**Hand-over note: university robot soccer team**

The team needs a kid-size soccer humanoid robot: two legs, two arms and a head, playing on its own. It wants five a year, four to play and one spare.

**What it must do**
- Walk at 0.25 m/s on artificial grass, turn, sidestep and kick. After a fall it gets up by itself.
- See the ball from its own toes to the horizon, and to both sides, without turning its body. League rules allow only senses that a person has, so cameras are fine and laser scanners aren't.
- Play a ten-minute half on one battery. Changing the battery takes under a minute, without tools.
- Let a helper cut the motors while the computer keeps running.

**Limits**
- It travels standing in a case 650 mm high inside.
- No more than 5 kg with its battery.

**Knocks it should survive undamaged**
- 120 N on the toe in a kick.
- 130 N on one corner of a foot in a landing.
- 22 N on each hand as it gets up, and the same sideways in a fall on the hand.
- 50 N on the front of the head.
- A fall flat on its back from standing.

**What they already own, and we must fit**
- Battery packs: 11.1 V, 2,200 mAh, 105 × 34 × 25 mm, 185 g, with XT60 plugs.
- Computer: a bare board 101.6 mm square, 19 V, 25 W with its own blower, four M3 holes 95 × 90.4 mm apart. Its plugs must be reachable without taking it out.

**Surroundings**
- Indoor halls, with carpet fibres and dust but no water. The students do their own repairs.

**Money**
- They can spend about 10,000 euros a robot. Nothing is set aside for tooling.

Their emblem is an owl, and they would like to see it on the face.

**Design reasoning**

**What the joints must carry**

I budget 4.3 kg. The pieces add up nearer 4.6 kg by estimate, so I work with 45 N.

- Hip roll, on one leg: the legs stand 51.5 mm from the middle, so 45 × 0.0515 = 2.3 N m.
- Knee, bent 48°: it stands 121 × sin 24° = 49 mm off the load line, so 2.2 N m.
- Ankle, about to tip over the toe cleats: 45 × 0.0795 = 3.6 N m in pitch. Over the outer cleats it is 45 × 0.0425 = 1.9 N m in roll.
- Hip pitch, lifting a level trunk of 23 N at about 110 mm: 1.3 N m for each of two hips.
- Hip yaw, twisting a loaded foot at friction 0.6: 45 × 0.6 × 0.078 = 2.1 N m.
- Shoulder and elbow, getting up with the hand 70 mm off plumb: 22 × 0.07 = 1.5 N m.

**Twenty bought servos in two sizes**

Six axes a leg let a foot land at any place and angle. Three an arm reach the ground, and two in the neck aim one camera. Our own gearboxes would mean a hundred a year, with gears to cut. The price aim rules that out, so every joint is a bus servo with motor, spur gears, bearings and encoder in one case.

One small size throughout would be simplest. It stalls at 2.3 N m on 11.1 V. It would save about 0.65 kg, but the hip would still ask 39 × 0.0515 = 2.0 N m, close to stall, and the ankle at the toe cleats 39 × 0.0795 = 3.1 N m. So the legs get twelve large servos (5.5 N m, 348°/s), and arms and neck eight small ones (2.3 N m, 300°/s).

Continuous torque is a fifth of stall, 1.1 and 0.46 N m. Hip roll and bent knee ask about twice that for part of each stride. Over two fifths of a stride that makes 0.4 × (2.3 / 1.1)² = 1.7 times the heat they bear for good, and a hot servo shuts down. So this stays open: the walk must be timed until then, and if that is too short for a half, hips and knees need stronger servos.

**Hip and ankle as one crossed block**

Roll above pitch is the obvious stack. It puts at least two servo noses, 26 mm, between the axes at hip and ankle. That makes the robot 630 mm tall, and every leg pose has an offset to solve. Instead the roll servo stands behind the pitch servo and their axes cross. The ankle is the hip block upside down.

Thigh and shin are both 121 mm. Hip and knee servos each reach 48 mm into the thigh, which leaves 25 mm for a 21 mm brace. Equal links keep the hip over the ankle in a crouch.

**Forks that don't pinch**

A servo held only by its horn puts the whole tilting moment on its output bearing. So 15 of the 20 have an idler bearing opposite the horn. Each fork is 0.3 mm wider than its servo. The horn's side bears and the idler disc floats out to its cheek. Where a bracket grips a servo's lugs, a steel shim fills the gap.

Hip yaw, shoulder pitch and neck pan have no room for a second cheek. The hip yaw horn carries the leg's 2.3 N m of tilt and will wear first. Its bearing's life is still to be worked out.

**Flat plates below, folded sheet above**

Five robots can't pay for moulds or dies. The legs are milled 6061-T6 without bends, mostly from 3 and 4 mm plate. The leg yoke is a slice of 60 × 50 × 3 mm tube. From solid, more than four fifths of the block would become chips. One yoke shape serves four places.

The trunk's panels and the arm brackets are 2 mm 5052-H32, laser-cut and mostly bent. At an inside radius of one thickness 6061-T6 would crack. Bends scatter, so fork holes are drilled after bending. Head, battery box, converter tray and lead guides are printed in PA12, which gives bosses, tie bridges and the owl's face for nothing extra.

**Feet and hands**

A sole is 151 × 84 × 3 mm on four cleats. With 130 N on a toe cleat and only half the width working, it sees 130 × 46.5 / (42 × 3²/6) = 96 MPa, against about 276 at yield.

The hands are plain blades. A sideways 22 N at the tip gives 22 × 60.5 / (13 × 3²/6) = 68 MPa beside the first window past the screws. At the forearm's bent tab it would be 22 × 140 / (22 × 2²/6) = 210 MPa, above the sheet's 193. A milled gusset therefore ties the forearm to its yoke.

**Falling on the back**

The centre of mass drops about 0.21 m, so 10 J arrive. Three rubber bumpers 20 mm high should squeeze by about 9 mm, which peaks at 2 × 10 / 0.009 = 2.2 kN. In a flat landing the rockers, 5 mm proud, stay 6 mm off the floor.

About 1.4 kN of that must cross the chest to stop pelvis and legs. Bent flanges alone would fold over, so two tabs on each side wall are screwed to the deck's uprights. That is 350 N a tab, and the walls work in their own plane.

**Where battery, computer and leads live**

The pack lies low, between the hip yaw servos, behind a gate with two thumb screws. It plugs into a socket in the chest floor. The computer hangs under the deck, and the chest is 124 mm deep so that its plugs stay inside. A step-up converter under the pelvis makes 19 V.

Our own controller board gives each leg servo its own fused supply pair. One rocker switches everything off, and the other cuts only the servos.

Each leg has two harnesses and each arm one. They run outside the frame with loops at the joints. The lower leg harness crosses the hip on the yaw axis and the knee at its axis, which keeps its loops short.

**Building and mending it**

1. Fit yaw servos, pelvis and board to the chest, and plug in every board lead while it is open above.
2. Lower the deck with its three servos and the computer, and thread the leads up through its grommets.
3. Plug in the computer from behind, and fit back panel, battery and gate.
4. Screw a yoke under each yaw servo and fit the hip's roll servo behind it, then its pitch servo from below. Add the thigh, the shin plates and the foot with its ankle block; thigh and foot are built aside.
5. Fit arms and head, plug in and tie the leads, and set the joint zeros.

The back panel comes off by three screws and three bumpers.

**Check against the brief**

- Height: met, 577.5 mm in a case of 650 mm.
- Mass: open. The estimate is 4.6 kg without the nine couplings asked for below, at hips, knees, ankles, shoulders and neck. The model below still lacks them, their wider forks and yokes and any larger pack, which must all stay within the 0.4 kg left, still to be weighed.
- Walking at 0.25 m/s, turning, sidestepping: to be tested. Past about 10° of outward hip roll the arm must be lifted clear.
- Seeing the ball: met, with one camera and no scanner. Pan is ±120°, tilt 30° up and 75° down. At full tilt the toes lie about 13° off the lens axis, inside the picture, which reaches at least 21°.
- Ten-minute half: missed if it walks without a break. 1.76 Ah usable at 16.5 A lasts 6.4 minutes, so it may walk for about 45 % of the half. Walking throughout would take 16.5 / 6 / 0.8 = 3.4 Ah, with nothing over for kicks. Question for the team: is 45 % enough, or would they buy larger packs, with a larger box and more weight? Much longer ones would drive the gate into the floor in a fall on the back, and the room for wider ones between the hip yaw servos is still to be checked.
- Battery change: no tools, met with two thumb screws and a plug. The time is to be tested.
- Motors off, computer on: met by the servo rocker.
- Kick, 120 N: not met as it stands. At the knee it means 120 × 0.157 = 19 N m and at the hip 120 × 0.278 = 33 N m, so both joints are driven back and their gears take a shock. Before release each needs a sprung coupling at its horn that gives way just above a fresh pack's stall, 5.5 × 12.6 / 11.1 = 6.2 N m, and springs back to zero, as the encoder sits ahead of it. It adds mass, isn't in the model below yet and needs wider forks, so the gap between the legs must be checked. The kick is then to be tested.
- Landing, 130 N: not met. The ankle gives way at 5.5 / 0.0795 = 69 N on a toe cleat and at 5.5 / 0.0585 = 94 N on a heel cleat, and turns until the cleats at the other end bear. Its pitch servo needs the same coupling as the knee, and then a test. In roll an outer cleat asks 130 × 0.0425 = 5.5 N m, all that the servo has, so the test must also show whether the roll servo needs one.
- Getting up: to be tested. The hands must stay near plumb, because the arm servos stall at 105 mm.
- Fall on the hand: the blade holds, but the shoulder yields at 2.3 / 0.247 = 9 N, so 22 N isn't met. Before release its roll servo needs such a coupling too, in a wider arm yoke and set just above 2.3 × 12.6 / 11.1 = 2.6 N m. To be tested.
- Head knock: 50 × 0.035 = 1.8 N m at lens height, which the tilt servo holds. At the crown it is 3.4 N m and the head turns back, so there it isn't met. The tilt servo must get a coupling like the shoulder's, in a wider neck yoke. To be tested.
- Fall on the back: to be tested.
- Their packs and computer: met. The box leaves 0.5 mm beside and above the pack, the deck has the four holes at 95 × 90.4 mm, and the plugs are reached from behind.
- Owl face: met, cut 1 mm deep into the head shell.
- Own repairs: servos come out by screws and plugs. The students have yet to try it.
- Price: not costed. Quotes must still be set against the 10,000 euros. Bought servos, repeated pieces and the absence of moulds serve it.

The servos have neither brakes nor seals. The robot sinks when power goes. Carpet dust can get in, so their life in the halls is to be tested.

design.py (build123d, millimetres) builds the pieces and their assembly, and ends with product, the parts list, where each made piece names the folder of its shop programs. Part 1 of 3:

FILE: design.py
"""Kid-size soccer humanoid: 20 bus servos in a frame of aluminium plates. It faces -y; its left side is +x."""
import math
from collections import defaultdict
from contextlib import contextmanager
from types import SimpleNamespace as Sizes

from build123d import *


# ---------------------------------------------------------------- axes
LEG_X = 51.5
ANKLE_Z, THIGH, SHIN = 58, 121, 121
KNEE_Z = ANKLE_Z + SHIN
HIP_Z = KNEE_Z + THIGH
SHOULDER_Y, SHOULDER_Z = -16, 459.5
NECK = 30                    # pan horn to tilt axis
ARM_OUT, ARM_DROP = 30, 21   # base of an arm yoke to the axis that it straddles
ELBOW_BENT = 41

# ---------------------------------------------------------------- bought servos: Dynamixel MX-64 and MX-28 faces
LARGE = Sizes(name="Large", nose=13, tail=42, body=15, crown=13.5, face=17, case=20.5, seat=19.5, horn=23.5, horn_d=28, hub_d=10,
              circle=22, bolt=2.5, lug_x=17.3, lug_y=(4, -18, -40), end_x=11, end_y=-45.3, socket_y=-29)
SMALL = Sizes(name="Small", nose=12, tail=32.5, body=12.5, crown=11, face=14.5, case=17.75, seat=17, horn=20.5, horn_d=22, hub_d=8,
              circle=16, bolt=2, lug_x=15, lug_y=(5, -12, -29), end_x=8.5, end_y=-35.8, socket_y=-20)
LUG_R, LUG_T, LUG_SCALLOP, HUB_H, HORN_GAP, SHAFT_D, SHAFT_L = 2.8, 3.5, 0.8, 2.5, 0.2, 8, 6
SEAM, TAIL_CAP = 0.3, 3.5                               # the joints of a case's three shells and of its end cap
CASE_SCREW = Sizes(head=3.6, well=4.2, deep=1.4, inset=3.6)
COVER = Sizes(length=14, proud=1.2, grooves=3, pitch=2.4, groove=(5, 1), deep=0.6)   # lead covers; the one on the idler's side has a ribbed grip
LABEL_RIM = 3                                           # round the sunk seat of a case's label, behind its horn
PLUG_W, PLUG_L, PLUG_SUNK, PLUG_PROUD = 4, 10, 4, 4.5   # Molex SPOX, 2.5 mm pitch
PLUG_GRIP = 0.04                                        # a plug's friction lock is this much wider than its socket

# ---------------------------------------------------------------- screws and stock
PITCH = {2: 0.4, 2.5: 0.45, 3: 0.5}
CLEAR = {2: 2.2, 2.5: 2.7, 3: 3.2}
CAP_HEAD = {2: (3.8, 1.5), 2.5: (4.5, 2), 3: (5.5, 2.5)}   # ISO 4762: head, key
CLINCH_D, INSERT_D, INSERT_L = 4.2, 4, 4
PANEL_CLEAR = 3.5                        # M3 through a panel that meets two bent pieces
PLATE, BAR, SHEET = 3, 4, 2              # sheet is bent with an inside radius of one thickness
BEND = 2 * SHEET
HUB_PLAY, LEAD_IN, NOTCH_THROAT = 0.2, 0.4, 2
CORNER = 1.6                             # inside corners of milled windows
# Every fork is this much wider than the servo in it, and has a lead-in at its mouth. The horn's side bears on the fork;
# on the other, the idler disc floats out to its cheek, and a shim fills the gap at the lugs
FORK_PLAY = 0.3
LARGE_CHEEK, LARGE_EAR = LARGE.horn + FORK_PLAY / 2, LARGE.face + FORK_PLAY / 2   # from a fork's middle to its inner faces
SMALL_CHEEK, SMALL_EAR = SMALL.horn + FORK_PLAY / 2, SMALL.face + FORK_PLAY / 2

# ---------------------------------------------------------------- legs
YOKE_TUBE = Sizes(w=60, h=50)            # a yoke is a slice of rectangular tube without its fourth wall
YOKE_H, YOKE_W, YOKE_WAIST, YOKE_FRONT = 42, 32, 29.5, -33
YOKE_BACK = YOKE_FRONT + YOKE_TUBE.w
YOKE_WINDOW = Sizes(z=-27, w=11, h=16)
PAST_AXIS = 3                            # a cheek ends this far beyond its axis
ROLL_Y = YOKE_BACK + LARGE.horn
SADDLE_FRONT = YOKE_FRONT + PLATE + LARGE.horn - LARGE.seat + FORK_PLAY
SADDLE_WEB, SADDLE_Z, SADDLE_CHAMFER, EAR_T, EAR_Y = 5, (-11, 21.5), 1, 2.5, 14
LINK_BACK = ROLL_Y - LARGE.face
LINK_W, LINK_Z, LINK_EAR_Z, LINK_GAP = 41, (-7.5, 48.5), (14.5, 43.5), 28.6
GUIDE = Sizes(y=9, tie_x=11, w=30, back=20.5, low=0.8, r=2)   # holds the knee harness on the hip pitch servo
LEG_INSIDE = 2 * LARGE_CHEEK
SHIN_X = LEG_X + FORK_PLAY / 2           # the knee servo is centred in the thigh, and its horn bears on the inner shin side
THIGH_OUTLINE = [(-15, PAST_AXIS), (15, PAST_AXIS), (15, -38), (21, -73), (14, -79.5), (-2, -79.5), (-2, -96), (-12, -106.3), (-21, -106.3), (-21, -76), (-15, -40)]
THIGH_WINDOWS = [[(-8, -15), (8, -15), (8, -31), (-8, -31)], [(-6, -39), (7, -39), (11, -65), (-6, -65)]]
THIGH_TIE_HOLES = Sizes(y=2, z=-35, apart=7)
BRACE_Y, BRACE_Z, BRACE_H, BRACE_SCREWS = -11, -61.5, 21, (-8.3, 8.3)
BRACE_SLOTS = Sizes(count=6, pitch=7.4, w=3.4, h=13)
KNEE_LUGS = [(-LARGE.lug_x, -LARGE.lug_y[1]), (-LARGE.lug_x, -LARGE.lug_y[2]), (LARGE.end_x, -LARGE.end_y)]
SPACER_OUTLINE = [(-20.6, 14.7), (-14, 14.7), (-14, 42), (14.3, 42), (14.3, 48.6), (-14, 48.6), (-20.6, 42.5)]
SHIN_FRONT, SHIN_TOP, SHIN_FRONT_H, KNEE_NOTCH = -26, 14, 60, 45
SHIN_OUTLINE = [(SHIN_FRONT, SHIN_TOP), (-9, SHIN_TOP), (15, -10), (17, -35), (22, -64), (20, -94), (15.5, -SHIN - PAST_AXIS), (-15, -SHIN - PAST_AXIS), (-15, -84), (SHIN_FRONT, -54)]
SHIN_WINDOWS = [[(-16, -16), (5, -16), (6, -30), (-16, -30)], [(-17, -38), (6, -38), (10, -54), (-17, -54)],
                [(-11, -62), (13, -62), (13, -74), (5, -82), (-6, -78)], [(-6, -93), (8, -93), (7, -106), (-5, -106)]]
SHIN_TIE_HOLES = [(-12, -58), (11, -58)]
SHIN_SCREWS = (8, -15, -43.5)   # the lower two are tapped into the bars between and under the slots
SHIN_SLOTS = Sizes(count=4, pitch=9.7, w=41, h=4.6, top=-10)
SHIN_RELIEF = Sizes(w=30, h=7, deep=2.5)   # clears the roll servo's lugs at the end of the ankle's range
SOLE_W, SOLE_FRONT, SOLE_BACK, SOLE_OUT = 84, -86, 65, 7
CLEAT_H, CLEAT_TOP_D, CLEAT_TIP_D, CLEAT_WEB = ANKLE_Z - YOKE_H - PLATE, 12.5, 9.5, 5
CLEATS = [(x, y) for x in (-35.5, 35.5) for y in (-79.5, 58.5)]
SOLE_SPARE_HOLES = [(s * x, y) for s in (-1, 1) for x, y in ((35.5, -48), (35.5, -15), (35.5, 19), (18, -15), (18, 55))]
SOLE_YOKE_SCREWS = [(LARGE.circle / 2, 0), (-LARGE.circle / 2, 0), (0, LARGE.circle / 2), (0, -LARGE.circle / 2)]
TOE_Y, TOE_H, TOE_R, TOE_SCREWS = -83, 12, 10, (-24, 0, 24)
TOE_SLOT = Sizes(z=7.5, w=66, h=3.6)

# ---------------------------------------------------------------- trunk
YAW_Z = HIP_Z + YOKE_H + LARGE.horn
FRAME_T, FRAME_W, FRAME_Y = 5, 43, (-21, 58)
FRAME_SCREWS = [(s * x, y) for s in (-1, 1) for x, y in ((9, -17.3), (5, 53))]
FRAME_LUGS = [(s * LARGE.lug_x, -LARGE.lug_y[k]) for s in (-1, 1) for k in (0, 2)]
FLOOR_Z = YAW_Z + LARGE.face + FRAME_T
CHEST_W, CHEST_FRONT, CHEST_FRONT_W, CHEST_H = 148, -42, 136, 47.5
CHEST_BACK, BACK_H = 80, 53                                        # the computer's plugs and all leads stay inside
CHEST_SIDE_Y, CHEST_SIDE_H = (-33, 74), 44
CHEST_SCREWS, CHEST_SCREW_Z = (-56, 0, 56), 426.5
# Two tabs of each side wall lap the deck's upright and are screwed to it, so that the walls take the trunk's fore-and-aft shear in their own plane.
# The deck's bends lead it in between them, and the walls spring enough to take up the bends' scatter
WALL_TAB = Sizes(y=(24, 55), z=446, r=5.5, flare=5)
LIP = Sizes(x=(-42, 18), h=15, screws=(-34, -12, 10), screw_h=10)  # as wide as the room between panel socket and switches
VENT = Sizes(count=5, pitch=24, w=12, low=8, spring=18)
MESH = Sizes(columns=10, rows=3, pitch=10, diagonal=7, z=24)
GROMMET = Sizes(hole=16, bore=12, rim=20, lip=2)                   # its bore passes a servo plug
FLOOR_GROMMET, DECK_GROMMETS = (19.5, -14), [(-46, 63.5), (33, 63.5)]   # the floor has one on each side
BAY = Sizes(at=(-56, 69.5), flange=(27, 12), t=4, screws=20.5, proud=2, play=0.4)   # XT60E1-M panel socket in the chest floor
# A fall on the back, 10 J, squeezes three bumpers by 9 mm: their screws and the rockers stay 3 mm or more off the floor.
# They sit close under the deck and peak at 2.2 kN; 1.4 kN of that cross the four wall tabs to stop pelvis and legs.
BUMPER = Sizes(d=20, tip_d=18, h=20, base=4, bore=6.2, x=(-42, 0, 42), z=430)
BACK_VENTS = Sizes(at=(-36, 408), count=5, pitch=9, w=5, h=10)     # between the lip and the bumpers
SWITCH_X, SWITCH_Z, SWITCH_HOLE = (31, 55), 398.5, (19.4, 13.1)    # main and servo switch
SWITCH_DEEP, SWITCH_TAGS = 17.1, (-3.5, 3.5)
DECK_Z, DECK_W, DECK_FLANGE_W, DECK_FLANGE_H = 437, 144, 128, 15
UPRIGHT_Y, UPRIGHT_BEND_Y, UPRIGHT_TOP, UPRIGHT_R = (-32.5, 67), (-32.5, 58), (479, 484), (6, 10)   # front, rear
UPRIGHT_SLOT = Sizes(at=(44, 461), w=28, h=22, r=9)
DECK_OPENING = Sizes(at=(0, -5), w=40, h=53, r=9)
DECK_SLOT = Sizes(x=52, y=-17.5, w=9, h=19)
DECK_VENTS = Sizes(at=(0, 38), count=7, pitch=9, w=5, h=20)
SHOULDER_X = DECK_W / 2 - SHEET - SMALL.face
TIE_T, TIE_W, TIE_IN, TIE_WEB, TIE_SLOT, TIE_CLOSED = 6, 42, 11.5, 3, 7, 10.5
PELVIS_Z = YAW_Z - LARGE.face - SHEET
BELLY_W, BELLY_FRONT, BELLY_TOP, PELVIS_W, PELVIS_WING_Y = 62, -38, 385, 74.6, (-8, 44)
PELVIS_SCREWS = [(s * (LEG_X - LARGE.lug_x), -y) for s in (-1, 1) for y in LARGE.lug_y]
PELVIS_SLOTS = Sizes(x=24.5, y=(-3, 22), w=8, length=20)          # the knee harness goes down through the front one
PAD_T = 4                                                         # foam under the pack and at both its ends
BATTERY = Sizes(w=34, length=105, h=25, front=BELLY_FRONT + SHEET + PAD_T)
BATTERY_Z, GATE_Y = PELVIS_Z + SHEET + PAD_T, BATTERY.front + BATTERY.length + PAD_T
BOX = Sizes(wall=2, play=0.5, front=-33.5, screws=[(s * 22.5, y) for s in (-1, 1) for y in (-26, 40)], boss_h=8)
BOX_W, BOX_H = BATTERY.w + 2 * (BOX.play + BOX.wall), PAD_T + BATTERY.h + BOX.play + BOX.wall
BOX_SLOTS = Sizes(at=(4, 19), columns=3, rows=2, pitch=(23, 9), w=19, h=5)
BOX_NOTCH = Sizes(length=14, h=15)                                # the pack's leads slide into it
BRIDGE = Sizes(w=7, gap=1.2, roof=1.6, slot=2.6)                  # a printed bridge that takes a cable tie
FEED_BRIDGE, KNEE_BRIDGE = (47, 17.5), (0, 8)                     # on each side of the box
GATE_SCREW = Sizes(x=22.5, z=25, head=12, head_h=2.5, length=6)   # DIN 653
PELVIS_TAIL_W = BOX_W + 4
POD = Sizes(w=30, y=(-13, 45), h=19, wall=1.6, ear=2, seats=[(-8, 0), (8, 32)], seat_h=4)
CONVERTER = Sizes(w=22, length=39, board=1.6, tall=9)
COMPUTER = Sizes(at=(15, 14), side=101.6, board=1.6, holes=(95, 90.4), spacer=14, ports=(-3, 14, 31))   # NUC board and its holes
PORT = Sizes(drop=9.5, deep=9, jack=5.5, usb=(12.4, 5), plug_out=11, plug_h=10, usb_w=15, jack_w=9)   # two USB-A and a 5.5 x 2.5 supply jack
BOARD = Sizes(at=(-23, 27), x=(-45, 45), y=(-30, 37), t=1.6, holes=[(x, y) for x in (-40, 40) for y in (-25, 32)], standoff=8)
BOARD_Z = FLOOR_Z + BOARD.standoff
HARNESSES = ("left hip", "left knee", "right hip", "right knee", "left arm", "neck", "right arm")
BOARD_SOCKETS = {name: (23 - 7 * k, 25.5) for k, name in enumerate(HARNESSES)}
BOARD_BATTERY, BOARD_SWITCH, BOARD_SUPPLY, BOARD_USB = (-34, 17), (39.5, -15.4), (20.5, 9.8), (-28, -25)
HEADERS = {"Harness": Sizes(length=19.9, w=4.9, h=6, mated=9, sold_as="Molex SPOX keyed {}, 7 poles, 2.5 mm pitch, 3 A a contact"),
           "Control": Sizes(length=9.9, w=4.9, h=6, mated=9, sold_as="Molex SPOX keyed {}, 3 poles, 2.5 mm pitch"),
           "Link": Sizes(length=12.4, w=4.9, h=6, mated=9, sold_as="Molex SPOX keyed {}, 4 poles, 2.5 mm pitch"),
           "Feed": Sizes(length=7.9, w=8.5, h=9.4, mated=16.5, sold_as="JST VH keyed {}, 2 poles, 10 A")}
HEADER_WALL, HEADER_FLOOR = 0.7, 1
FEED_PINS = Sizes(at=(BOARD_SUPPLY[0] - 0.55, BOARD_SUPPLY[1]), pins=3.96, hole=1.7)   # JST VH
XT60 = Sizes(w=8.2, length=15.6, socket=15, plug=8, wall=0.8, deep=7, pins=7.2, hole=4.5)

# ---------------------------------------------------------------- arms and head
ROLL_X = SHOULDER_X + SMALL.horn + ARM_OUT
ROLL_Z = SHOULDER_Z - ARM_DROP
ARM_YOKE_W, ARM_CHEEK_W, ARM_PAST_AXIS, ARM_SLANT = 27, 24, 2.5, 45
ARM_WINDOW = [(5.5, 8.5), (-8, 8.5), (-15, 15.5), (-8, 22)]
BRACKET_W, BRACKET_H, BRACKET_LUG = 29, 16, 13
BRACKET_SLOT = Sizes(z=10, w=9, h=4)   # two thicknesses from the bend
BRACKET_MID = -(SMALL.lug_y[1] + SMALL.lug_y[2]) / 2
CROSS_Z = ROLL_Z + SMALL.end_y - BRACKET_LUG
ELBOW_Y, ELBOW_Z = SHOULDER_Y - BRACKET_MID, CROSS_Z - BRACKET_LUG - SMALL.lug_x
FOREARM_W, FOREARM_WEB, FOREARM_L, FOREARM_TAB, RIB_START = 30, 12, 105, (-11, 22), 4.5
RIB_OUTLINE = [(8.5, RIB_START), (8.5, 0.5), (26.5, 0.5), (26.5, 7), (15.5, 14), (15.5, 52), (21, 66), (10, 102), (8.5, FOREARM_L)]   # height above the web, way down the arm
BLADE_L, BLADE_TAPER, BLADE_TIP_R = 140, 110, 10
BLADE_WINDOWS = Sizes(count=5, first=14, pitch=25, w=17, h=19)
BLADE_SCREWS = [BLADE_WINDOWS.first + (k + 0.5) * BLADE_WINDOWS.pitch for k in range(3)]
FOREARM_MESH = Sizes(count=3, pitch=5.7, diagonal=2.85)
GUSSET = Sizes(screw_x=-SMALL.circle / 2, heel=9, waist=(2, 17), end=30, relief=2, thread=5)
NECK_W = 22
NECK_Z = SHOULDER_Z + SMALL.horn
TILT_Z = NECK_Z + NECK
HEAD = Sizes(w=92, front=-31, seam=14, back=24, low=520, top=577.5, r=(34, 40), edge=9, wall=2.5, relief=1)   # the arch gets rounder toward the back
LENS_Z, LENS_D, EYE_X, EYE_Z, EYE_D, BEAK_Z, BROW_W, LINE_W = 545, 10.5, 20, 548, 13.5, 521, 2.8, 1.6
CHEEK_BAND = (526, 534.5)
CHIN = Sizes(w=48, h=1.5)                                         # a step in the front rim, over the neck yoke
HEAD_SCREW_X, BACK_SCREW, BOSS_D = 29, (34, 527), 8.4
MOUNT_Z = TILT_Z + SMALL.lug_x + BRACKET_LUG
MOUNT_W, MOUNT_FRONT, MOUNT_BACK, MOUNT_H = 68, -12, 18, 19
CAMERA = Sizes(w=44, h=18, deep=7, screw_x=17, lens=17.5, barrel=9.4)
CAMERA_PLUG = Sizes(x=12, w=7.5, t=4.15, sunk=4, proud=1.7)       # JST GH, 5 poles: 8.6 across its corners, it passes the deck's grommet beside the arm's lead

# ---------------------------------------------------------------- leads and their ties
BUS_D, PAIRS_D, HARNESS_D = 2.5, 3.5, 4   # sleeves of three, five and seven wires
POWER_D, FEED_D, USB_D, SIGNAL_D = 3.5, 3, 3, 1.5
BAND = Sizes(w=1.8, t=0.8, head=3)
TIE_LOOPS = {"Thigh tie": (THIGH_TIE_HOLES.apart - 1.5 * BAND.t, PLATE + HARNESS_D), "Shin tie": (9.8, PLATE + HARNESS_D), "Shoulder tie": (13.5, SHEET + 0.2),
             "Camera tie": (SHEET + USB_D, DECK_VENTS.pitch - DECK_VENTS.w), "Box tie": (BRIDGE.w, BRIDGE.roof + FEED_D), "Hip tie": (BRIDGE.w, BRIDGE.roof + HARNESS_D)}
THIGH_TIE = Vector(LEG_X + LARGE_CHEEK + PLATE + HARNESS_D / 2, THIGH_TIE_HOLES.y, HIP_Z + THIGH_TIE_HOLES.z)
SHIN_TIE = Vector(SHIN_X + LARGE_CHEEK + PLATE + HARNESS_D / 2, SHIN_TIE_HOLES[1][0] + (BAND.t + TIE_LOOPS["Shin tie"][0]) / 2, KNEE_Z + SHIN_TIE_HOLES[1][1])
SHOULDER_TIE = Vector((DECK_W - SHEET) / 2, UPRIGHT_SLOT.at[0], UPRIGHT_SLOT.at[1] + (UPRIGHT_SLOT.h - BUS_D) / 2)
CAMERA_TIE = Vector(2.5 * DECK_VENTS.pitch, 42, DECK_Z + SHEET + USB_D / 2)
BRIDGE_H = BRIDGE.gap + BRIDGE.roof
BOX_TIE = Vector(BOX_W / 2 + BRIDGE_H + FEED_D / 2, FEED_BRIDGE[0], PELVIS_Z + SHEET + FEED_BRIDGE[1])
PELVIS_TIE = Vector(BOX_W / 2 + BRIDGE_H + HARNESS_D / 2, KNEE_BRIDGE[0], PELVIS_Z + SHEET + KNEE_BRIDGE[1])
GUIDE_TIE = Vector(LEG_X + GUIDE.tie_x, GUIDE.y, HIP_Z + LARGE.nose + BRIDGE_H + HARNESS_D / 2)

X, Y, Z = Vector(1, 0, 0), Vector(0, 1, 0), Vector(0, 0, 1)
ON = (Align.CENTER, Align.CENTER, Align.MIN)
UNDER = (Align.CENTER, Align.CENTER, Align.MAX)
THREADS = defaultdict(dict)   # piece -> its tapped holes, noted as they are drawn


# ================================================================ features that many pieces share
def rounded(points, radius):
    """A polygon with every corner rounded."""
    with BuildSketch() as shape:
        Polygon(*points, align=None)
        fillet(shape.vertices(), radius)
    return shape.sketch


def block(x, y, z, mode=Mode.ADD):
    """A box between three pairs of limits."""
    with Locations((sum(x) / 2, sum(y) / 2, sum(z) / 2)):
        Box(abs(x[1] - x[0]), abs(y[1] - y[0]), abs(z[1] - z[0]), mode=mode)


def both(width):
    return -width / 2, width / 2


def either_side(spot):
    return [(-spot[0], spot[1]), spot]


def polar(radius, angle):
    return radius * math.cos(math.radians(angle)), radius * math.sin(math.radians(angle))


def bolt_circle(servo, angles):
    return [polar(servo.circle / 2, a) for a in angles]


HALF_CIRCLE, FULL_CIRCLE, SQUARE = range(-90, 91, 45), range(0, 360, 45), range(45, 360, 90)


def horn_seat(servo, at, solid_side):
    """Open notch for a horn's hub, flared at its mouth."""
    notch = servo.hub_d + 2 * HUB_PLAY
    with BuildSketch() as seat:
        with Locations(Location(at, solid_side)):
            Circle(notch / 2)
            Rectangle(notch, notch, align=(Align.MAX, Align.CENTER))
            Polygon((-NOTCH_THROAT, -notch / 2), (-NOTCH_THROAT, notch / 2), (-NOTCH_THROAT - notch / 2, notch), (-NOTCH_THROAT - notch / 2, -notch), align=None)
            with Locations(*bolt_circle(servo, HALF_CIRCLE)):
                Circle(CLEAR[servo.bolt] / 2)
    return seat.sketch


def drill(d, mouths, into, depth):
    """Plain holes from their mouths along a direction."""
    with Locations(*[Plane(tuple(m), z_dir=into) for m in mouths]):
        Cylinder(d / 2, depth, align=ON, mode=Mode.SUBTRACT)


def tap(piece, d, mouths, into, depth, blind=False):
    """Tapped holes; the core of a blind one runs on under the thread."""
    drill(d, mouths, into, depth)
    if blind:
        drill(d - PITCH[d], mouths, into, depth + 2 * PITCH[d])
    for m in map(Vector, mouths):
        start, end = ([round(v, 3) for v in p] for p in (m, m + into * depth))
        THREADS[piece][str(start)] = {"male": False, "d": d, "pitch": PITCH[d], "from": start, "to": end}


def lead_in(edge, across, out, length):
    """Chamfers a fork's mouth at the point `edge`: the metal lies `across` from there, and the mouth opens `out`."""
    with BuildSketch(Plane(Vector(edge), x_dir=across, z_dir=across.cross(out))) as corner:
        Polygon((-LEAD_IN, -2 * LEAD_IN), (2 * LEAD_IN, LEAD_IN), (-LEAD_IN, LEAD_IN), align=None)
    extrude(corner.sketch, amount=length / 2, both=True, mode=Mode.SUBTRACT)


def fold(at, out, up, width):
    """A right-angle bend that leaves a flat at the point `at` of its inner face, going `out` and turning `up`."""
    with BuildSketch(Plane(Vector(at) + up * SHEET, x_dir=out, z_dir=out.cross(up))) as ring:
        Circle(BEND)
        Circle(SHEET, mode=Mode.SUBTRACT)
        Rectangle(BEND, BEND, align=(Align.MIN, Align.MAX), mode=Mode.INTERSECT)
    extrude(ring.sketch, amount=width / 2, both=True)


def diamonds(columns, rows, pitch, diagonal):
    """A staggered field of diamond holes."""
    side = diagonal / math.sqrt(2)
    with BuildSketch() as field:
        with GridLocations(pitch, pitch, columns, rows):
            Rectangle(side, side, rotation=45)
        with GridLocations(pitch, pitch, columns - 1, rows - 1):
            Rectangle(side, side, rotation=45)
    return field.sketch


def wall_x(x):
    """Sketch plane across X: its axes are y and z."""
    return Plane.YZ.offset(x)


def wall_y(y):
    """Sketch plane across Y: its axes are x and z, and it looks toward -y."""
    return Plane.XZ.offset(-y)


# ================================================================ legs: milled from 6061 plate and tube, without bends
def make_leg_yoke():
    """Hip and ankle yoke; the origin is where the roll and pitch axes cross."""
    with BuildPart() as yoke:
        with BuildSketch(wall_x(0)) as section:
            with Locations(((YOKE_FRONT + YOKE_BACK) / 2, -YOKE_H)):
                Rectangle(YOKE_TUBE.w, YOKE_H + PAST_AXIS, align=(Align.CENTER, Align.MIN))
            with Locations(((YOKE_FRONT + YOKE_BACK) / 2, PLATE - YOKE_H)):
                Rectangle(YOKE_TUBE.w - 2 * PLATE, YOKE_TUBE.h, align=(Align.CENTER, Align.MIN), mode=Mode.SUBTRACT)
        extrude(amount=YOKE_W / 2, both=True)
        with BuildSketch(wall_y(0)):
            with BuildLine():
                Polyline((0, -YOKE_H), (YOKE_W / 2, -YOKE_H), (YOKE_W / 2, 2 * PLATE - YOKE_H))
                ThreePointArc((YOKE_W / 2, 2 * PLATE - YOKE_H), (YOKE_WAIST / 2, PLATE - YOKE_H / 2), (YOKE_W / 2, 0))
                Polyline((YOKE_W / 2, 0), (YOKE_W / 2, PAST_AXIS), (0, PAST_AXIS))
                mirror(about=Plane.YZ)
            make_face()
            add(horn_seat(LARGE, (0, 0), -90), mode=Mode.SUBTRACT)
            with Locations((0, YOKE_WINDOW.z)):
                RectangleRounded(YOKE_WINDOW.w, YOKE_WINDOW.h, CORNER, mode=Mode.SUBTRACT)
        extrude(amount=-YOKE_FRONT, both=True, mode=Mode.INTERSECT)
        drill(LARGE.hub_d + HUB_PLAY, [(0, 0, -YOKE_H)], Z, PLATE)
        with Locations((0, 0, -YOKE_H)):
            Cone((LARGE.hub_d + HUB_PLAY) / 2 + LEAD_IN, (LARGE.hub_d + HUB_PLAY) / 2, LEAD_IN, align=ON, mode=Mode.SUBTRACT)
        drill(CLEAR[2.5], [(x, y, -YOKE_H) for x, y in bolt_circle(LARGE, FULL_CIRCLE)], Z, PLATE)
        lead_in((0, YOKE_FRONT + PLATE, PAST_AXIS), -Y, Z, 2 * YOKE_W)
        lead_in((0, YOKE_BACK - PLATE, PAST_AXIS), Y, Z, 2 * YOKE_W)
    return yoke.part


def make_idler_saddle():
    """Carries the roll idler on the front of the pitch servo."""
    with BuildPart() as saddle:
        block(both(2 * (LARGE_EAR + EAR_T)), (SADDLE_FRONT, -EAR_Y), SADDLE_Z)
        chamfer(saddle.edges().filter_by(Axis.Z).group_by(Axis.Y)[0], SADDLE_CHAMFER)
        block(both(2 * LARGE_EAR), (SADDLE_FRONT + SADDLE_WEB, -EAR_Y), SADDLE_Z, Mode.SUBTRACT)
        for side in (-1, 1):
            drill(CLEAR[2.5], [(side * LARGE_EAR, -LARGE.lug_x, -y) for y in LARGE.lug_y[:2]], X * side, EAR_T)
            lead_in((side * LARGE_EAR, -EAR_Y, sum(SADDLE_Z) / 2), X * side, Y, SADDLE_Z[1] - SADDLE_Z[0])
        tap("Idler saddle", 3, [(0, SADDLE_FRONT, 0)], Y, SADDLE_WEB)
    return saddle.part


LINK_SCREWS = [(s * x, -y) for s in (-1, 1) for x, y in ((LARGE.lug_x, LARGE.lug_y[0]), (LARGE.end_x, LARGE.end_y))]


def make_block_link():
    """Joins the roll servo, behind, to the pitch servo at right angles"""
    low, high = LINK_Z
    with BuildPart() as link:
        with BuildSketch(wall_y(LINK_BACK)):
            Polygon((-LINK_W / 2, low), (LINK_W / 2, low), (LINK_W / 2, LINK_EAR_Z[1]), (LINK_GAP / 2, high),
                    (-LINK_GAP / 2, high), (-LINK_W / 2, LINK_EAR_Z[1]), align=None)
            with Locations((0, LARGE.tail + 0.3)):
                RectangleRounded(LINK_GAP, 2 * LARGE.tail, 3, align=(Align.CENTER, Align.MAX), mode=Mode.SUBTRACT)
            with Locations(*LINK_SCREWS):
                Circle(CLEAR[2.5] / 2, mode=Mode.SUBTRACT)
        extrude(amount=PLATE)
        for side in (-1, 1):
            block((side * LARGE_EAR, side * (LARGE_EAR + EAR_T)), (EAR_Y, LINK_BACK - PLATE), LINK_EAR_Z)
            drill(CLEAR[2.5], [(side * LARGE_EAR, LARGE.lug_x, -y) for y in LARGE.lug_y[1:]], X * side, EAR_T)
            lead_in((side * LARGE_EAR, (EAR_Y + LINK_BACK - PLATE) / 2, LINK_EAR_Z[1]), X * side, Z, LINK_BACK - PLATE - EAR_Y)
    return link.part


def make_lead_guide():
    """Printed clip that lies on the hip pitch servo's nose and is screwed to its two spare lugs; its nylon ears close the fork's play
    without a shim, and each leg uses the outer of its two tie slots. The origin is on the pitch axis"""
    front, rear = (GUIDE.y + y for y in both(BRIDGE.w))
    top = LARGE.nose + BRIDGE_H
    with BuildPart() as guide:
        block(both(2 * (LARGE_EAR + EAR_T)), (EAR_Y, GUIDE.back), (GUIDE.low, top))
        block(both(2 * LARGE_EAR), (EAR_Y, GUIDE.back), (GUIDE.low, LARGE.nose), Mode.SUBTRACT)
        block(both(GUIDE.w), (front, EAR_Y), (LARGE.nose, top))
        fillet(guide.edges().filter_by(Axis.Y).group_by(Axis.Z)[-1], GUIDE.r)
        for side in (-1, 1):
            slot = [side * GUIDE.tie_x + x for x in both(BRIDGE.slot)]
            block(slot, (front, rear), (LARGE.nose, top - BRIDGE.roof), Mode.SUBTRACT)
            block(slot, (rear, rear + BRIDGE.gap), (LARGE.nose, top), Mode.SUBTRACT)
            drill(CLEAR[2.5], [(side * LARGE_EAR, LARGE.lug_x, LARGE.lug_y[0])], X * side, EAR_T)
            lead_in((side * LARGE_EAR, (EAR_Y + GUIDE.back) / 2, GUIDE.low), X * side, -Z, GUIDE.back - EAR_Y)
    return guide.part


LUG_PITCH = {"Large": LARGE.lug_y[0] - LARGE.lug_y[1], "Small": SMALL.lug_y[0] - SMALL.lug_y[1]}


def make_shim(servo):
    """Fills a fork's play at two lugs; it is picked to fit, 0.3 as a rule"""
    with BuildPart() as shim:
        with BuildSketch():
            SlotCenterToCenter(LUG_PITCH[servo.name], 2 * LUG_R)
            with GridLocations(LUG_PITCH[servo.name], 0, 2, 1):
                Circle(CLEAR[2.5] / 2, mode=Mode.SUBTRACT)
        extrude(amount=FORK_PLAY)
    return shim.part


def plate_lead_ins(y, out):
    """On both faces of a leg plate's end, since the same plate serves either side."""
    lead_in((0, y, 0), Z, out, 2 * YOKE_W)
    lead_in((0, y, PLATE), -Z, out, 2 * YOKE_W)


def make_thigh_side():
    """The origin is on the hip pitch axis."""
    with BuildPart() as side:
        with BuildSketch():
            add(rounded(THIGH_OUTLINE, 2))
            add(horn_seat(LARGE, (0, 0), -90), mode=Mode.SUBTRACT)
            for window in THIGH_WINDOWS:
                add(rounded(window, 2), mode=Mode.SUBTRACT)
        extrude(amount=PLATE)
        plate_lead_ins(PAST_AXIS, Y)
        drill(CLEAR[2], [(BRACE_Y, BRACE_Z + z, 0) for z in BRACE_SCREWS], Z, PLATE)
        drill(CLEAR[2], [(THIGH_TIE_HOLES.y + y, THIGH_TIE_HOLES.z, 0) for y in both(THIGH_TIE_HOLES.apart)], Z, PLATE)
        drill(CLEAR[2.5], [(y, z - THIGH, 0) for y, z in KNEE_LUGS], Z, PLATE)
    return side.part


def make_thigh_brace():
    with BuildPart() as brace:
        with BuildSketch():
            Rectangle(LEG_INSIDE, BRACE_H)
            with GridLocations(BRACE_SLOTS.pitch, 0, BRACE_SLOTS.count, 1):
                SlotOverall(BRACE_SLOTS.h, BRACE_SLOTS.w, rotation=90, mode=Mode.SUBTRACT)
        extrude(amount=BAR)
        for side in (-1, 1):
            tap("Thigh brace", 2, [(side * LARGE_CHEEK, y, BAR / 2) for y in BRACE_SCREWS], X * -side, 5.7, blind=True)
    return brace.part


def make_knee_spacer():
    """Between the knee servo's lugs and a thigh side; the origin is on the knee axis."""
    with BuildPart() as spacer:
        with BuildSketch():
            add(rounded(SPACER_OUTLINE, 2))
        extrude(amount=LARGE_CHEEK - LARGE.face)
        drill(CLEAR[2.5], [(y, z, 0) for y, z in KNEE_LUGS], Z, LARGE_CHEEK - LARGE.face)
    return spacer.part


def make_shin_side():
    """The origin is on the knee axis."""
    with BuildPart() as side:
        with BuildSketch():
            add(rounded(SHIN_OUTLINE, 2))
            add(horn_seat(LARGE, (0, 0), -90 - KNEE_NOTCH), mode=Mode.SUBTRACT)
            add(horn_seat(LARGE, (0, -SHIN), 90), mode=Mode.SUBTRACT)
            for window in SHIN_WINDOWS:
                add(rounded(window, 3), mode=Mode.SUBTRACT)
        extrude(amount=PLATE)
        plate_lead_ins(-SHIN - PAST_AXIS, -Y)
        drill(CLEAR[2], [(SHIN_FRONT + BAR / 2, z, 0) for z in SHIN_SCREWS] + [(y, z, 0) for y, z in SHIN_TIE_HOLES], Z, PLATE)
    return side.part


def make_shin_front():
    """The face on z = 0 is the front; y = 0 is the knee axis."""
    low = SHIN_TOP - SHIN_FRONT_H
    with BuildPart() as front:
        with BuildSketch():
            with Locations((0, low)):
                Rectangle(LEG_INSIDE, SHIN_FRONT_H, align=(Align.CENTER, Align.MIN))
            with Locations(*[(0, SHIN_SLOTS.top - k * SHIN_SLOTS.pitch) for k in range(SHIN_SLOTS.count)]):
                SlotOverall(SHIN_SLOTS.w, SHIN_SLOTS.h, mode=Mode.SUBTRACT)
        extrude(amount=BAR)
        with BuildSketch(Plane.XY.offset(BAR)):
            with Locations((0, low)):
                RectangleRounded(SHIN_RELIEF.w, 2 * SHIN_RELIEF.h, 2)
        extrude(amount=-SHIN_RELIEF.deep, mode=Mode.SUBTRACT)
        for side in (-1, 1):
            tap("Shin front", 2, [(side * LARGE_CHEEK, y, BAR / 2) for y in SHIN_SCREWS], X * -side, 5.7, blind=True)
    return front.part


def make_sole():
    """One sole serves both feet: it is tapped for the yoke on either side of its middle."""
    with BuildPart() as sole:
        with BuildSketch():
            with Locations((0, (SOLE_FRONT + SOLE_BACK) / 2)):
                RectangleRounded(SOLE_W, SOLE_BACK - SOLE_FRONT, 2)
        extrude(amount=PLATE)
        drill(CLEAR[2], [(x, TOE_Y, 0) for x in TOE_SCREWS], Z, PLATE)
        drill(CLEAR[2.5], [(x, y, 0) for x, y in SOLE_SPARE_HOLES], Z, PLATE)
        tap("Sole", 3, [(x, y, PLATE) for x, y in CLEATS], -Z, PLATE)
        tap("Sole", 2.5, [(x + s * SOLE_OUT, y, PLATE) for s in (-1, 1) for x, y in SOLE_YOKE_SCREWS], -Z, PLATE)
    return sole.part


def make_toe_bar():
    with BuildPart() as bar:
        with BuildSketch() as outline:
            Rectangle(SOLE_W, TOE_H, align=(Align.CENTER, Align.MIN))
            fillet(outline.vertices().group_by(Axis.Y)[-1], TOE_R)
            with Locations((0, TOE_SLOT.z)):
                SlotOverall(TOE_SLOT.w, TOE_SLOT.h, mode=Mode.SUBTRACT)
        extrude(amount=BAR)
        tap("Toe bar", 2, [(x, 0, BAR / 2) for x in TOE_SCREWS], Y, TOE_SLOT.z - TOE_SLOT.h / 2)
    return bar.part


CLEAT_COLLAR, CLEAT_BORE, CLEAT_CHAMFER = 3, 6, 0.6


def make_cleat():
    """The tip is on z = 0; the screw's head lies inside."""
    with BuildPart() as cleat:
        with BuildSketch(Plane.XZ):
            Polygon((0, 0), (CLEAT_TIP_D / 2 - CLEAT_CHAMFER, 0), (CLEAT_TIP_D / 2, CLEAT_CHAMFER), (CLEAT_TOP_D / 2, CLEAT_H - CLEAT_COLLAR),
                    (CLEAT_TOP_D / 2, CLEAT_H), (0, CLEAT_H), align=None)
        revolve(axis=Axis.Z)
        drill(CLEAR[3], [(0, 0, 0)], Z, CLEAT_H)
        drill(CLEAT_BORE, [(0, 0, 0)], Z, CLEAT_H - CLEAT_WEB)
    return cleat.part


# ================================================================ trunk
FRAME_HEAD_SUNK, FRAME_HEAD_D = 2.7, 4.8


def make_yaw_frame():
    """Hangs a hip yaw servo under the chest floor; the origin is on the yaw axis"""
    with BuildPart() as frame:
        with BuildSketch():
            with Locations((0, sum(FRAME_Y) / 2)):
                RectangleRounded(FRAME_W, FRAME_Y[1] - FRAME_Y[0], 4)
            with Locations((0, (LARGE.tail - LARGE.nose) / 2)):
                RectangleRounded(2 * LARGE.crown + 0.6, LARGE.tail + LARGE.nose + 0.6, 3, mode=Mode.SUBTRACT)
        extrude(amount=FRAME_T)
        drill(CLEAR[2.5], [(x, y, 0) for x, y in FRAME_LUGS], Z, FRAME_T)
        drill(FRAME_HEAD_D, [(x, y, FRAME_T) for x, y in FRAME_LUGS], -Z, FRAME_HEAD_SUNK)
        drill(CLEAR[3], [(x, y, 0) for x, y in FRAME_SCREWS], Z, FRAME_T)
    return frame.part


FLOOR_SCREWS = [(s * LEG_X + x, y) for s in (-1, 1) for x, y in FRAME_SCREWS]
BOARD_STANDOFFS = [(BOARD.at[0] + x, BOARD.at[1] + y) for x, y in BOARD.holes]
BAY_SCREWS = [(BAY.at[0] + x, BAY.at[1]) for x in both(BAY.screws)]
COMPUTER_HOLES = [(sx * COMPUTER.holes[0] / 2, sy * COMPUTER.holes[1] / 2) for sx in (-1, 1) for sy in (-1, 1)]
COMPUTER_SPACERS = [(COMPUTER.at[0] + x, COMPUTER.at[1] + y) for x, y in COMPUTER_HOLES]
FRONT_SPOTS, TAB_SPOTS = [(x, CHEST_SCREW_Z) for x in CHEST_SCREWS], [(y, WALL_TAB.z) for y in WALL_TAB.y]
BUMPER_SPOTS, LIP_SPOTS = [(x, BUMPER.z) for x in BUMPER.x], [(x, FLOOR_Z + LIP.screw_h) for x in LIP.screws]


def make_chest():
    """Floor, vented front, meshed sides with their tabs and a rear lip in one sheet; the floor's underside is z = 0."""
    front, back, half = CHEST_FRONT + BEND, CHEST_BACK - BEND, CHEST_W / 2 - BEND
    side_mid, side_w = sum(CHEST_SIDE_Y) / 2, CHEST_SIDE_Y[1] - CHEST_SIDE_Y[0]
    tab_foot, tab_root = FLOOR_Z + CHEST_SIDE_H - WALL_TAB.z, WALL_TAB.r + WALL_TAB.flare
    with BuildSketch() as arcade:
        with Locations((0, VENT.spring)):
            with GridLocations(VENT.pitch, 0, VENT.count - 1, 1):
                Circle((VENT.pitch + VENT.w) / 2)
            Rectangle(CHEST_W, CHEST_H, align=(Align.CENTER, Align.MAX), mode=Mode.SUBTRACT)
            with GridLocations(VENT.pitch, 0, VENT.count, 1):
                Rectangle(VENT.w, VENT.spring - VENT.low, align=(Align.CENTER, Align.MAX))
            with GridLocations(VENT.pitch, 0, VENT.count - 1, 1):
                Circle((VENT.pitch - VENT.w) / 2, mode=Mode.SUBTRACT)
    with BuildPart() as chest:
        with BuildSketch():
            with Locations((0, (front + back) / 2)):
                Rectangle(2 * half, back - front)
            with Locations(*either_side(FLOOR_GROMMET)):
                Circle(GROMMET.hole / 2, mode=Mode.SUBTRACT)
            with Locations(BAY.at):
                RectangleRounded(XT60.length + BAY.play, XT60.w + BAY.play, BAY.play, mode=Mode.SUBTRACT)
        extrude(amount=SHEET)
        drill(CLEAR[2.5], [(x, y, 0) for x, y in BAY_SCREWS], Z, SHEET)
        drill(CLINCH_D, [(x, y, 0) for x, y in FLOOR_SCREWS + BOARD_STANDOFFS], Z, SHEET)

        fold((0, front, SHEET), -Y, Z, CHEST_FRONT_W)
        with BuildSketch(wall_y(CHEST_FRONT)) as face:
            with Locations((0, BEND)):
                Rectangle(CHEST_FRONT_W, CHEST_H - BEND, align=(Align.CENTER, Align.MIN))
            fillet(face.vertices().group_by(Axis.Y)[-1], 3)
            add(arcade.sketch, mode=Mode.SUBTRACT)
        extrude(amount=-SHEET)
        drill(PANEL_CLEAR, [(x, CHEST_FRONT, z - FLOOR_Z) for x, z in FRONT_SPOTS], Y, SHEET)

        for side in (-1, 1):
            fold((side * half, side_mid, SHEET), X * side, Z, side_w)
            with BuildSketch(wall_x(side * CHEST_W / 2)) as panel:
                with Locations((side_mid, BEND)):
                    Rectangle(side_w, CHEST_SIDE_H - BEND, align=(Align.CENTER, Align.MIN))
                fillet(panel.vertices().group_by(Axis.Y)[-1], 3)
                with Locations((side_mid, MESH.z)):
                    add(diamonds(MESH.columns, MESH.rows, MESH.pitch, MESH.diagonal), mode=Mode.SUBTRACT)
                with Locations(*[(y, z - FLOOR_Z) for y, z in TAB_SPOTS]):
                    Circle(WALL_TAB.r)
                    Polygon((-WALL_TAB.r, 0), (-tab_root, tab_foot), (tab_root, tab_foot), (WALL_TAB.r, 0), align=None)
                    Circle(PANEL_CLEAR / 2, mode=Mode.SUBTRACT)
            extrude(amount=-side * SHEET)

        fold((sum(LIP.x) / 2, back, SHEET), Y, Z, LIP.x[1] - LIP.x[0])
        block(LIP.x, (CHEST_BACK - SHEET, CHEST_BACK), (BEND, LIP.h))
        drill(CLINCH_D, [(x, CHEST_BACK, LIP.screw_h) for x in LIP.screws], -Y, SHEET)
    return chest.part


def make_chest_back():
    """Service panel over the computer's plugs, with vents and both switches; y = 0 is the floor's underside"""
    with BuildPart() as back:
        with BuildSketch():
            RectangleRounded(CHEST_FRONT_W, BACK_H, 3, align=(Align.CENTER, Align.MIN))
            with Locations((0, -FLOOR_Z)):
                with Locations(BACK_VENTS.at):
                    with GridLocations(BACK_VENTS.pitch, 0, BACK_VENTS.count, 1):
                        SlotOverall(BACK_VENTS.h, BACK_VENTS.w, rotation=90, mode=Mode.SUBTRACT)
                with Locations(*[(x, SWITCH_Z) for x in SWITCH_X]):
                    Rectangle(*SWITCH_HOLE, mode=Mode.SUBTRACT)
                with Locations(*BUMPER_SPOTS, *LIP_SPOTS):
                    Circle(PANEL_CLEAR / 2, mode=Mode.SUBTRACT)
        extrude(amount=SHEET)
    return back.part


SHOULDER_LUGS = [(SHOULDER_Y - y, SHOULDER_Z + s * SMALL.lug_x) for y in SMALL.lug_y[::2] for s in (-1, 1)]


def make_deck():
    """Shoulder deck with its two slotted uprights; its underside is z = 0."""
    front, back, half = CHEST_FRONT + SHEET + BEND, CHEST_BACK - BEND, DECK_W / 2 - BEND
    with BuildPart() as deck:
        with BuildSketch():
            with Locations((0, (front + back) / 2)):
                Rectangle(2 * half, back - front)
            with Locations(DECK_OPENING.at):
                RectangleRounded(DECK_OPENING.w, DECK_OPENING.h, DECK_OPENING.r, mode=Mode.SUBTRACT)
            with Locations((-DECK_SLOT.x, DECK_SLOT.y), (DECK_SLOT.x, DECK_SLOT.y)):
                RectangleRounded(DECK_SLOT.w, DECK_SLOT.h, 3, mode=Mode.SUBTRACT)
            with Locations(*DECK_GROMMETS):
                Circle(GROMMET.hole / 2, mode=Mode.SUBTRACT)
            with Locations(DECK_VENTS.at):
                with GridLocations(DECK_VENTS.pitch, 0, DECK_VENTS.count, 1):
                    SlotOverall(DECK_VENTS.h, DECK_VENTS.w, rotation=90, mode=Mode.SUBTRACT)
        extrude(amount=SHEET)
        drill(CLEAR[3], [(x, y, 0) for x, y in COMPUTER_SPACERS], Z, SHEET)

        for edge, way, nuts in ((front, -1, FRONT_SPOTS), (back, 1, BUMPER_SPOTS)):
            fold((0, edge, 0), Y * way, -Z, DECK_FLANGE_W)
            block(both(DECK_FLANGE_W), (edge + way * SHEET, edge + way * BEND), (-DECK_FLANGE_H, -SHEET))
            drill(CLINCH_D, [(x, edge + way * BEND, z - DECK_Z) for x, z in nuts], Y * -way, SHEET)

        corners = [(y, z - DECK_Z) for y, z in zip(UPRIGHT_Y, UPRIGHT_TOP)]
        for side in (-1, 1):
            fold((side * half, sum(UPRIGHT_BEND_Y) / 2, SHEET), X * side, Z, UPRIGHT_BEND_Y[1] - UPRIGHT_BEND_Y[0])
            with BuildSketch(wall_x(side * DECK_W / 2)) as upright:
                Polygon((UPRIGHT_BEND_Y[0], BEND), (UPRIGHT_BEND_Y[1], BEND), (UPRIGHT_Y[1], 3 * BEND), *corners[::-1], align=None)
                for corner, radius in zip(corners, UPRIGHT_R):
                    fillet(upright.vertices().sort_by_distance((*corner, 0))[0], radius)
                with Locations((0, -DECK_Z)):
                    with Locations(UPRIGHT_SLOT.at):
                        RectangleRounded(UPRIGHT_SLOT.w, UPRIGHT_SLOT.h, UPRIGHT_SLOT.r, mode=Mode.SUBTRACT)
                    with Locations((SHOULDER_Y + (SMALL.tail - SMALL.nose) / 2, SHOULDER_Z)):
                        RectangleRounded(SMALL.tail + SMALL.nose + 1, 2 * SMALL.crown + 1, 3, mode=Mode.SUBTRACT)
                    with Locations(*SHOULDER_LUGS):
                        Circle(CLEAR[2.5] / 2, mode=Mode.SUBTRACT)
                    with Locations(*TAB_SPOTS):
                        Circle(CLINCH_D / 2, mode=Mode.SUBTRACT)
            extrude(amount=-side * SHEET)
    return deck.part


TIE_OUT, TIE_REBATE = SHOULDER_X - SMALL.face, SMALL.lug_x + LUG_R + 0.4
TIE_SCREWS = [(SMALL.lug_x, SMALL.lug_y[1] - y) for y in SMALL.lug_y[::2]]


def make_cross_tie():
    """Ribbed tie from a shoulder servo's inner lug to the pan servo's lugs; z = 0 is the height of that lug."""
    with BuildPart() as tie:
        with BuildSketch():
            with Locations((TIE_IN, 0)):
                Rectangle(TIE_OUT - TIE_IN, TIE_W, align=(Align.MIN, Align.CENTER))
            with Locations((TIE_OUT - TIE_WEB, 0)):
                RectangleRounded(TIE_OUT, TIE_SLOT, CORNER, align=(Align.MAX, Align.CENTER), mode=Mode.SUBTRACT)
            with Locations((TIE_OUT - TIE_WEB, -TIE_CLOSED), (TIE_OUT - TIE_WEB, TIE_CLOSED)):
                SlotOverall(17, 4, align=(Align.MAX, Align.CENTER), mode=Mode.SUBTRACT)
        extrude(amount=TIE_T / 2, both=True)
        block((TIE_IN, TIE_REBATE), both(TIE_W), (-TIE_T / 2, SMALL.face - SMALL.lug_x), Mode.SUBTRACT)
        drill(CLEAR[2.5], [(x, y, -TIE_T / 2) for x, y in TIE_SCREWS], Z, TIE_T)
        drill(CLEAR[2.5], [(TIE_OUT, 0, 0)], -X, TIE_WEB)
    return tie.part


def make_pelvis():
    """Ties the yaw servos together, carries the battery and is bent up as the belly front; its underside is z = 0."""
    front = BELLY_FRONT + BEND
    with BuildPart() as pelvis:
        with BuildSketch() as floor:
            with Locations((0, front)):
                Rectangle(PELVIS_TAIL_W, GATE_Y + SHEET - front, align=(Align.CENTER, Align.MIN))
                fillet(floor.vertices().group_by(Axis.Y)[-1], 2)
                Rectangle(BELLY_W, PELVIS_WING_Y[1] - front, align=(Align.CENTER, Align.MIN))
            with Locations((0, sum(PELVIS_WING_Y) / 2)):
                RectangleRounded(PELVIS_W, PELVIS_WING_Y[1] - PELVIS_WING_Y[0], 3)
            with Locations(*[spot for y in PELVIS_SLOTS.y for spot in either_side((PELVIS_SLOTS.x, y))]):
                RectangleRounded(PELVIS_SLOTS.w, PELVIS_SLOTS.length, 2, mode=Mode.SUBTRACT)
        extrude(amount=SHEET)
        drill(CLEAR[2.5], [(x, y, 0) for x, y in PELVIS_SCREWS], Z, SHEET)
        drill(PANEL_CLEAR, [(x, y, 0) for x, y in BOX.screws], Z, SHEET)
        fold((0, front, SHEET), -Y, Z, BELLY_W)
        block(both(BELLY_W), (BELLY_FRONT, BELLY_FRONT + SHEET), (BEND, BELLY_TOP - PELVIS_Z))
    return pelvis.part


def make_foam(length):
    """Self-adhesive foam as wide as the pack"""
    with BuildPart() as pad:
        with BuildSketch():
            RectangleRounded(BATTERY.w, length, 2)
        extrude(amount=PAD_T)
    return pad.part


def make_battery_pad():
    return make_foam(BATTERY.length)


def make_end_pad():
    return make_foam(BATTERY.h)


GATE_SCREWS = either_side((GATE_SCREW.x, GATE_SCREW.z))

def make_battery_box():
    """Slotted sides and roof round the pack; it stands on the pelvis at z = 0, and the pack slides in from behind."""
    with BuildPart() as box:
        block(both(BOX_W), (BOX.front, GATE_Y), (0, BOX_H))
        fillet(box.edges().filter_by(Axis.Y).group_by(Axis.Z)[-1], BOX.wall)
        for x, y in BOX.screws:
            with BuildSketch():
                SlotCenterPoint((0, y), (x, y), BOSS_D)
            extrude(amount=BOX.boss_h)
        with BuildSketch(wall_y(GATE_Y)):
            SlotCenterPoint((0, GATE_SCREW.z), GATE_SCREWS[1], BOSS_D)
        extrude(amount=BOX.boss_h)
        with Locations(Pos(0, *FEED_BRIDGE), Pos(0, *KNEE_BRIDGE) * Rot(90, 0, 0)):
            Box(BOX_W + 2 * BRIDGE_H, BRIDGE.w, BRIDGE.w)
            with GridLocations(BOX_W + BRIDGE.gap, 0, 2, 1):
                Box(BRIDGE.gap, BRIDGE.slot, BRIDGE.w, mode=Mode.SUBTRACT)
        inside = BOX_W - 2 * BOX.wall
        block(both(inside), (BOX.front, GATE_Y), (0, BOX_H - BOX.wall), Mode.SUBTRACT)
        lead_in((0, GATE_Y, BOX_H - BOX.wall), Z, Y, inside)
        for side in (-1, 1):
            lead_in((side * inside / 2, GATE_Y, (BOX_H - BOX.wall) / 2), X * side, Y, BOX_H - BOX.wall)
        block((-BOX_W, 0), (GATE_Y - BOX_NOTCH.length, GATE_Y), (0, BOX_NOTCH.h), Mode.SUBTRACT)
        with BuildSketch(wall_x(0)):
            with Locations(BOX_SLOTS.at):
                with GridLocations(*BOX_SLOTS.pitch, BOX_SLOTS.columns, BOX_SLOTS.rows):
                    RectangleRounded(BOX_SLOTS.w, BOX_SLOTS.h, CORNER)
        extrude(amount=BOX_W, both=True, mode=Mode.SUBTRACT)
        drill(INSERT_D, [(x, y, 0) for x, y in BOX.screws], Z, INSERT_L + 2)
        drill(INSERT_D, [(x, GATE_Y, z) for x, z in GATE_SCREWS], -Y, INSERT_L + 2)
    return box.part


def make_battery_gate():
    """Shuts the battery box, and comes off by two thumb screws; y = 0 is the top of the pelvis"""
    with BuildPart() as gate:
        with BuildSketch():
            with Locations((0, BOX.play)):
                RectangleRounded(BOX_W, BOX_H - BOX.play, 2, align=(Align.CENTER, Align.MIN))
            SlotCenterPoint((0, GATE_SCREW.z), GATE_SCREWS[1], GATE_SCREW.head)
            with Locations(*GATE_SCREWS):
                Circle(PANEL_CLEAR / 2, mode=Mode.SUBTRACT)
        extrude(amount=SHEET)
    return gate.part


def make_converter_pod():
    """Printed tray under the pelvis; its four ears share the battery box's screws, beside the pack. Its rim is z = 0."""
    mid, length = sum(POD.y) / 2, POD.y[1] - POD.y[0]
    with BuildPart() as pod:
        with BuildSketch():
            with Locations((0, mid)):
                RectangleRounded(POD.w, length, 2)
        extrude(amount=-POD.h)
        with BuildSketch():
            for x, y in BOX.screws:
                root = Vector(math.copysign(POD.w - BOSS_D, x) / 2, max(y, POD.y[0] + BOSS_D / 2))
                SlotCenterPoint((root + Vector(x, y)) / 2, (x, y), BOSS_D)
        extrude(amount=-POD.ear)
        block(both(POD.w - 2 * POD.wall), (POD.y[0] + POD.wall, POD.y[1] - POD.wall), (POD.wall - POD.h, 0), Mode.SUBTRACT)
        for y in POD.y:
            for side in (-1, 1):
                block((side * 5.5, side * 12), (y - POD.wall, y + POD.wall), (-11, -3), Mode.SUBTRACT)
        with Locations(*[(x, y, -POD.h) for x, y in POD.seats]):
            Cylinder(2.8, POD.wall + POD.seat_h, align=ON)
        drill(PANEL_CLEAR, [(x, y, 0) for x, y in BOX.screws], -Z, POD.ear)
        drill(1.7, [(x, y, -POD.h) for x, y in POD.seats], Z, POD.h)
    return pod.part


def make_controller_board():
    with BuildPart() as board:
        with BuildSketch():
            with Locations((BOARD.x[0], BOARD.y[0])):
                Rectangle(BOARD.x[1] - BOARD.x[0], BOARD.y[1] - BOARD.y[0], align=(Align.MIN, Align.MIN))
            with Locations(*BOARD.holes):
                Circle(CLEAR[3] / 2, mode=Mode.SUBTRACT)
            for spot, socket in ((BOARD_BATTERY, XT60), (FEED_PINS.at, FEED_PINS)):
                with Locations(spot):
                    with GridLocations(0, socket.pins, 1, 2):
                        Circle(socket.hole / 2, mode=Mode.SUBTRACT)
        extrude(amount=BOARD.t)
    return board.part


# ================================================================ arms and neck: bent sheet
YOKE_BASE_HOLES = (0, 180, *SQUARE)


def make_arm_yoke():
    """Angled yoke of shoulder and elbow; the base's outer face is z = 0, and the cheeks lean toward -y."""
    axis, lean = Vector(-ARM_DROP, ARM_OUT), Vector(*polar(1, 90 + ARM_SLANT))
    across, half = Vector(lean.Y, -lean.X) * ARM_CHEEK_W / 2, ARM_YOKE_W / 2
    far, near = axis + lean * ARM_PAST_AXIS + across, axis + lean * ARM_PAST_AXIS - across
    back_to = lambda corner, y: corner + lean * ((y - corner.X) / lean.X)
    with BuildPart() as yoke:
        block(both(2 * (SMALL_CHEEK - SHEET)), both(ARM_YOKE_W), (0, SHEET))
        drill(SMALL.hub_d + HUB_PLAY, [(0, 0, 0)], Z, SHEET)
        drill(CLEAR[2], [(x, y, 0) for x, y in bolt_circle(SMALL, YOKE_BASE_HOLES)], Z, SHEET)
        for side in (-1, 1):
            fold((side * (SMALL_CHEEK - SHEET), 0, SHEET), X * side, Z, ARM_YOKE_W)
            with BuildSketch(wall_x(side * SMALL_CHEEK)):
                Polygon((-half, BEND), (half, BEND), back_to(far, half), far, near, back_to(near, -half), align=None)
                add(horn_seat(SMALL, (axis.X, axis.Y), ARM_SLANT - 90), mode=Mode.SUBTRACT)
                add(rounded(ARM_WINDOW, 1.2), mode=Mode.SUBTRACT)
            extrude(amount=side * SHEET)
            lead_in((side * SMALL_CHEEK, far.X, far.Y), X * side, Vector(0, lean.X, lean.Y), 3 * ARM_CHEEK_W)
    return yoke.part


BRACKET_HOLES = bolt_circle(SMALL, (0, 180, 90, 270))


def make_arm_bracket():
    """Channel on four lugs of a small servo; two of them, crossed back to back, are an upper arm."""
    with BuildPart() as bracket:
        block(both(2 * (SMALL_EAR - SHEET)), both(BRACKET_W), (0, SHEET))
        drill(SMALL.hub_d, [(0, 0, 0)], Z, SHEET)
        drill(CLEAR[2], [(x, y, 0) for x, y in BRACKET_HOLES], Z, SHEET)
        for side in (-1, 1):
            fold((side * (SMALL_EAR - SHEET), 0, SHEET), X * side, Z, BRACKET_W)
            with BuildSketch(wall_x(side * SMALL_EAR)) as flange:
                with Locations((0, BEND)):
                    Rectangle(BRACKET_W, BRACKET_H - BEND, align=(Align.CENTER, Align.MIN))
                fillet(flange.vertices().group_by(Axis.Y)[-1], 2)
                with Locations((0, BRACKET_SLOT.z)):
                    SlotOverall(BRACKET_SLOT.w, BRACKET_SLOT.h, mode=Mode.SUBTRACT)
                with Locations((-SMALL.end_x, BRACKET_LUG), (SMALL.end_x, BRACKET_LUG)):
                    Circle(CLEAR[2.5] / 2, mode=Mode.SUBTRACT)
            extrude(amount=side * SHEET)
            lead_in((side * SMALL_EAR, 0, BRACKET_H), X * side, Z, BRACKET_W)
    return bracket.part


def make_forearm():
    """Channel with two shaped ribs; its top tab lies under the elbow yoke at z = 0, and the web faces +x."""
    inner, flat = FOREARM_WEB - SHEET, FOREARM_W - 2 * BEND
    with BuildPart() as forearm:
        with BuildSketch(wall_x(inner)):
            with Locations((0, -BEND)):
                Rectangle(flat, FOREARM_L - BEND, align=(Align.CENTER, Align.MAX))
            with Locations(*[(0, -BLADE_WINDOWS.first - k * BLADE_WINDOWS.pitch - 1) for k in range(BLADE_WINDOWS.count - 1)]):
                add(diamonds(FOREARM_MESH.count, FOREARM_MESH.count, FOREARM_MESH.pitch, FOREARM_MESH.diagonal), mode=Mode.SUBTRACT)
        extrude(amount=SHEET)
        drill(CLEAR[2], [(FOREARM_WEB, 0, -s) for s in BLADE_SCREWS], -X, SHEET)
        fold((inner, 0, -BEND), Z, -X, FOREARM_TAB[1])
        block((FOREARM_TAB[0], inner - SHEET), both(FOREARM_TAB[1]), (-SHEET, 0))
        drill(CLEAR[2], [(x, y, 0) for x, y in bolt_circle(SMALL, (180, *SQUARE))], -Z, SHEET)
        for side in (-1, 1):
            fold((inner, side * flat / 2, -(RIB_START + FOREARM_L) / 2), Y * side, -X, FOREARM_L - RIB_START)
            with BuildSketch(wall_y(side * FOREARM_W / 2)) as rib:
                Polygon((inner - SHEET, -RIB_START), *[(FOREARM_WEB - h, -s) for h, s in RIB_OUTLINE], (inner - SHEET, -FOREARM_L), align=None)
                fillet([v for v in rib.vertices() if v.X < inner - SHEET - 1], 1.2)
            extrude(amount=side * SHEET)
    return forearm.part
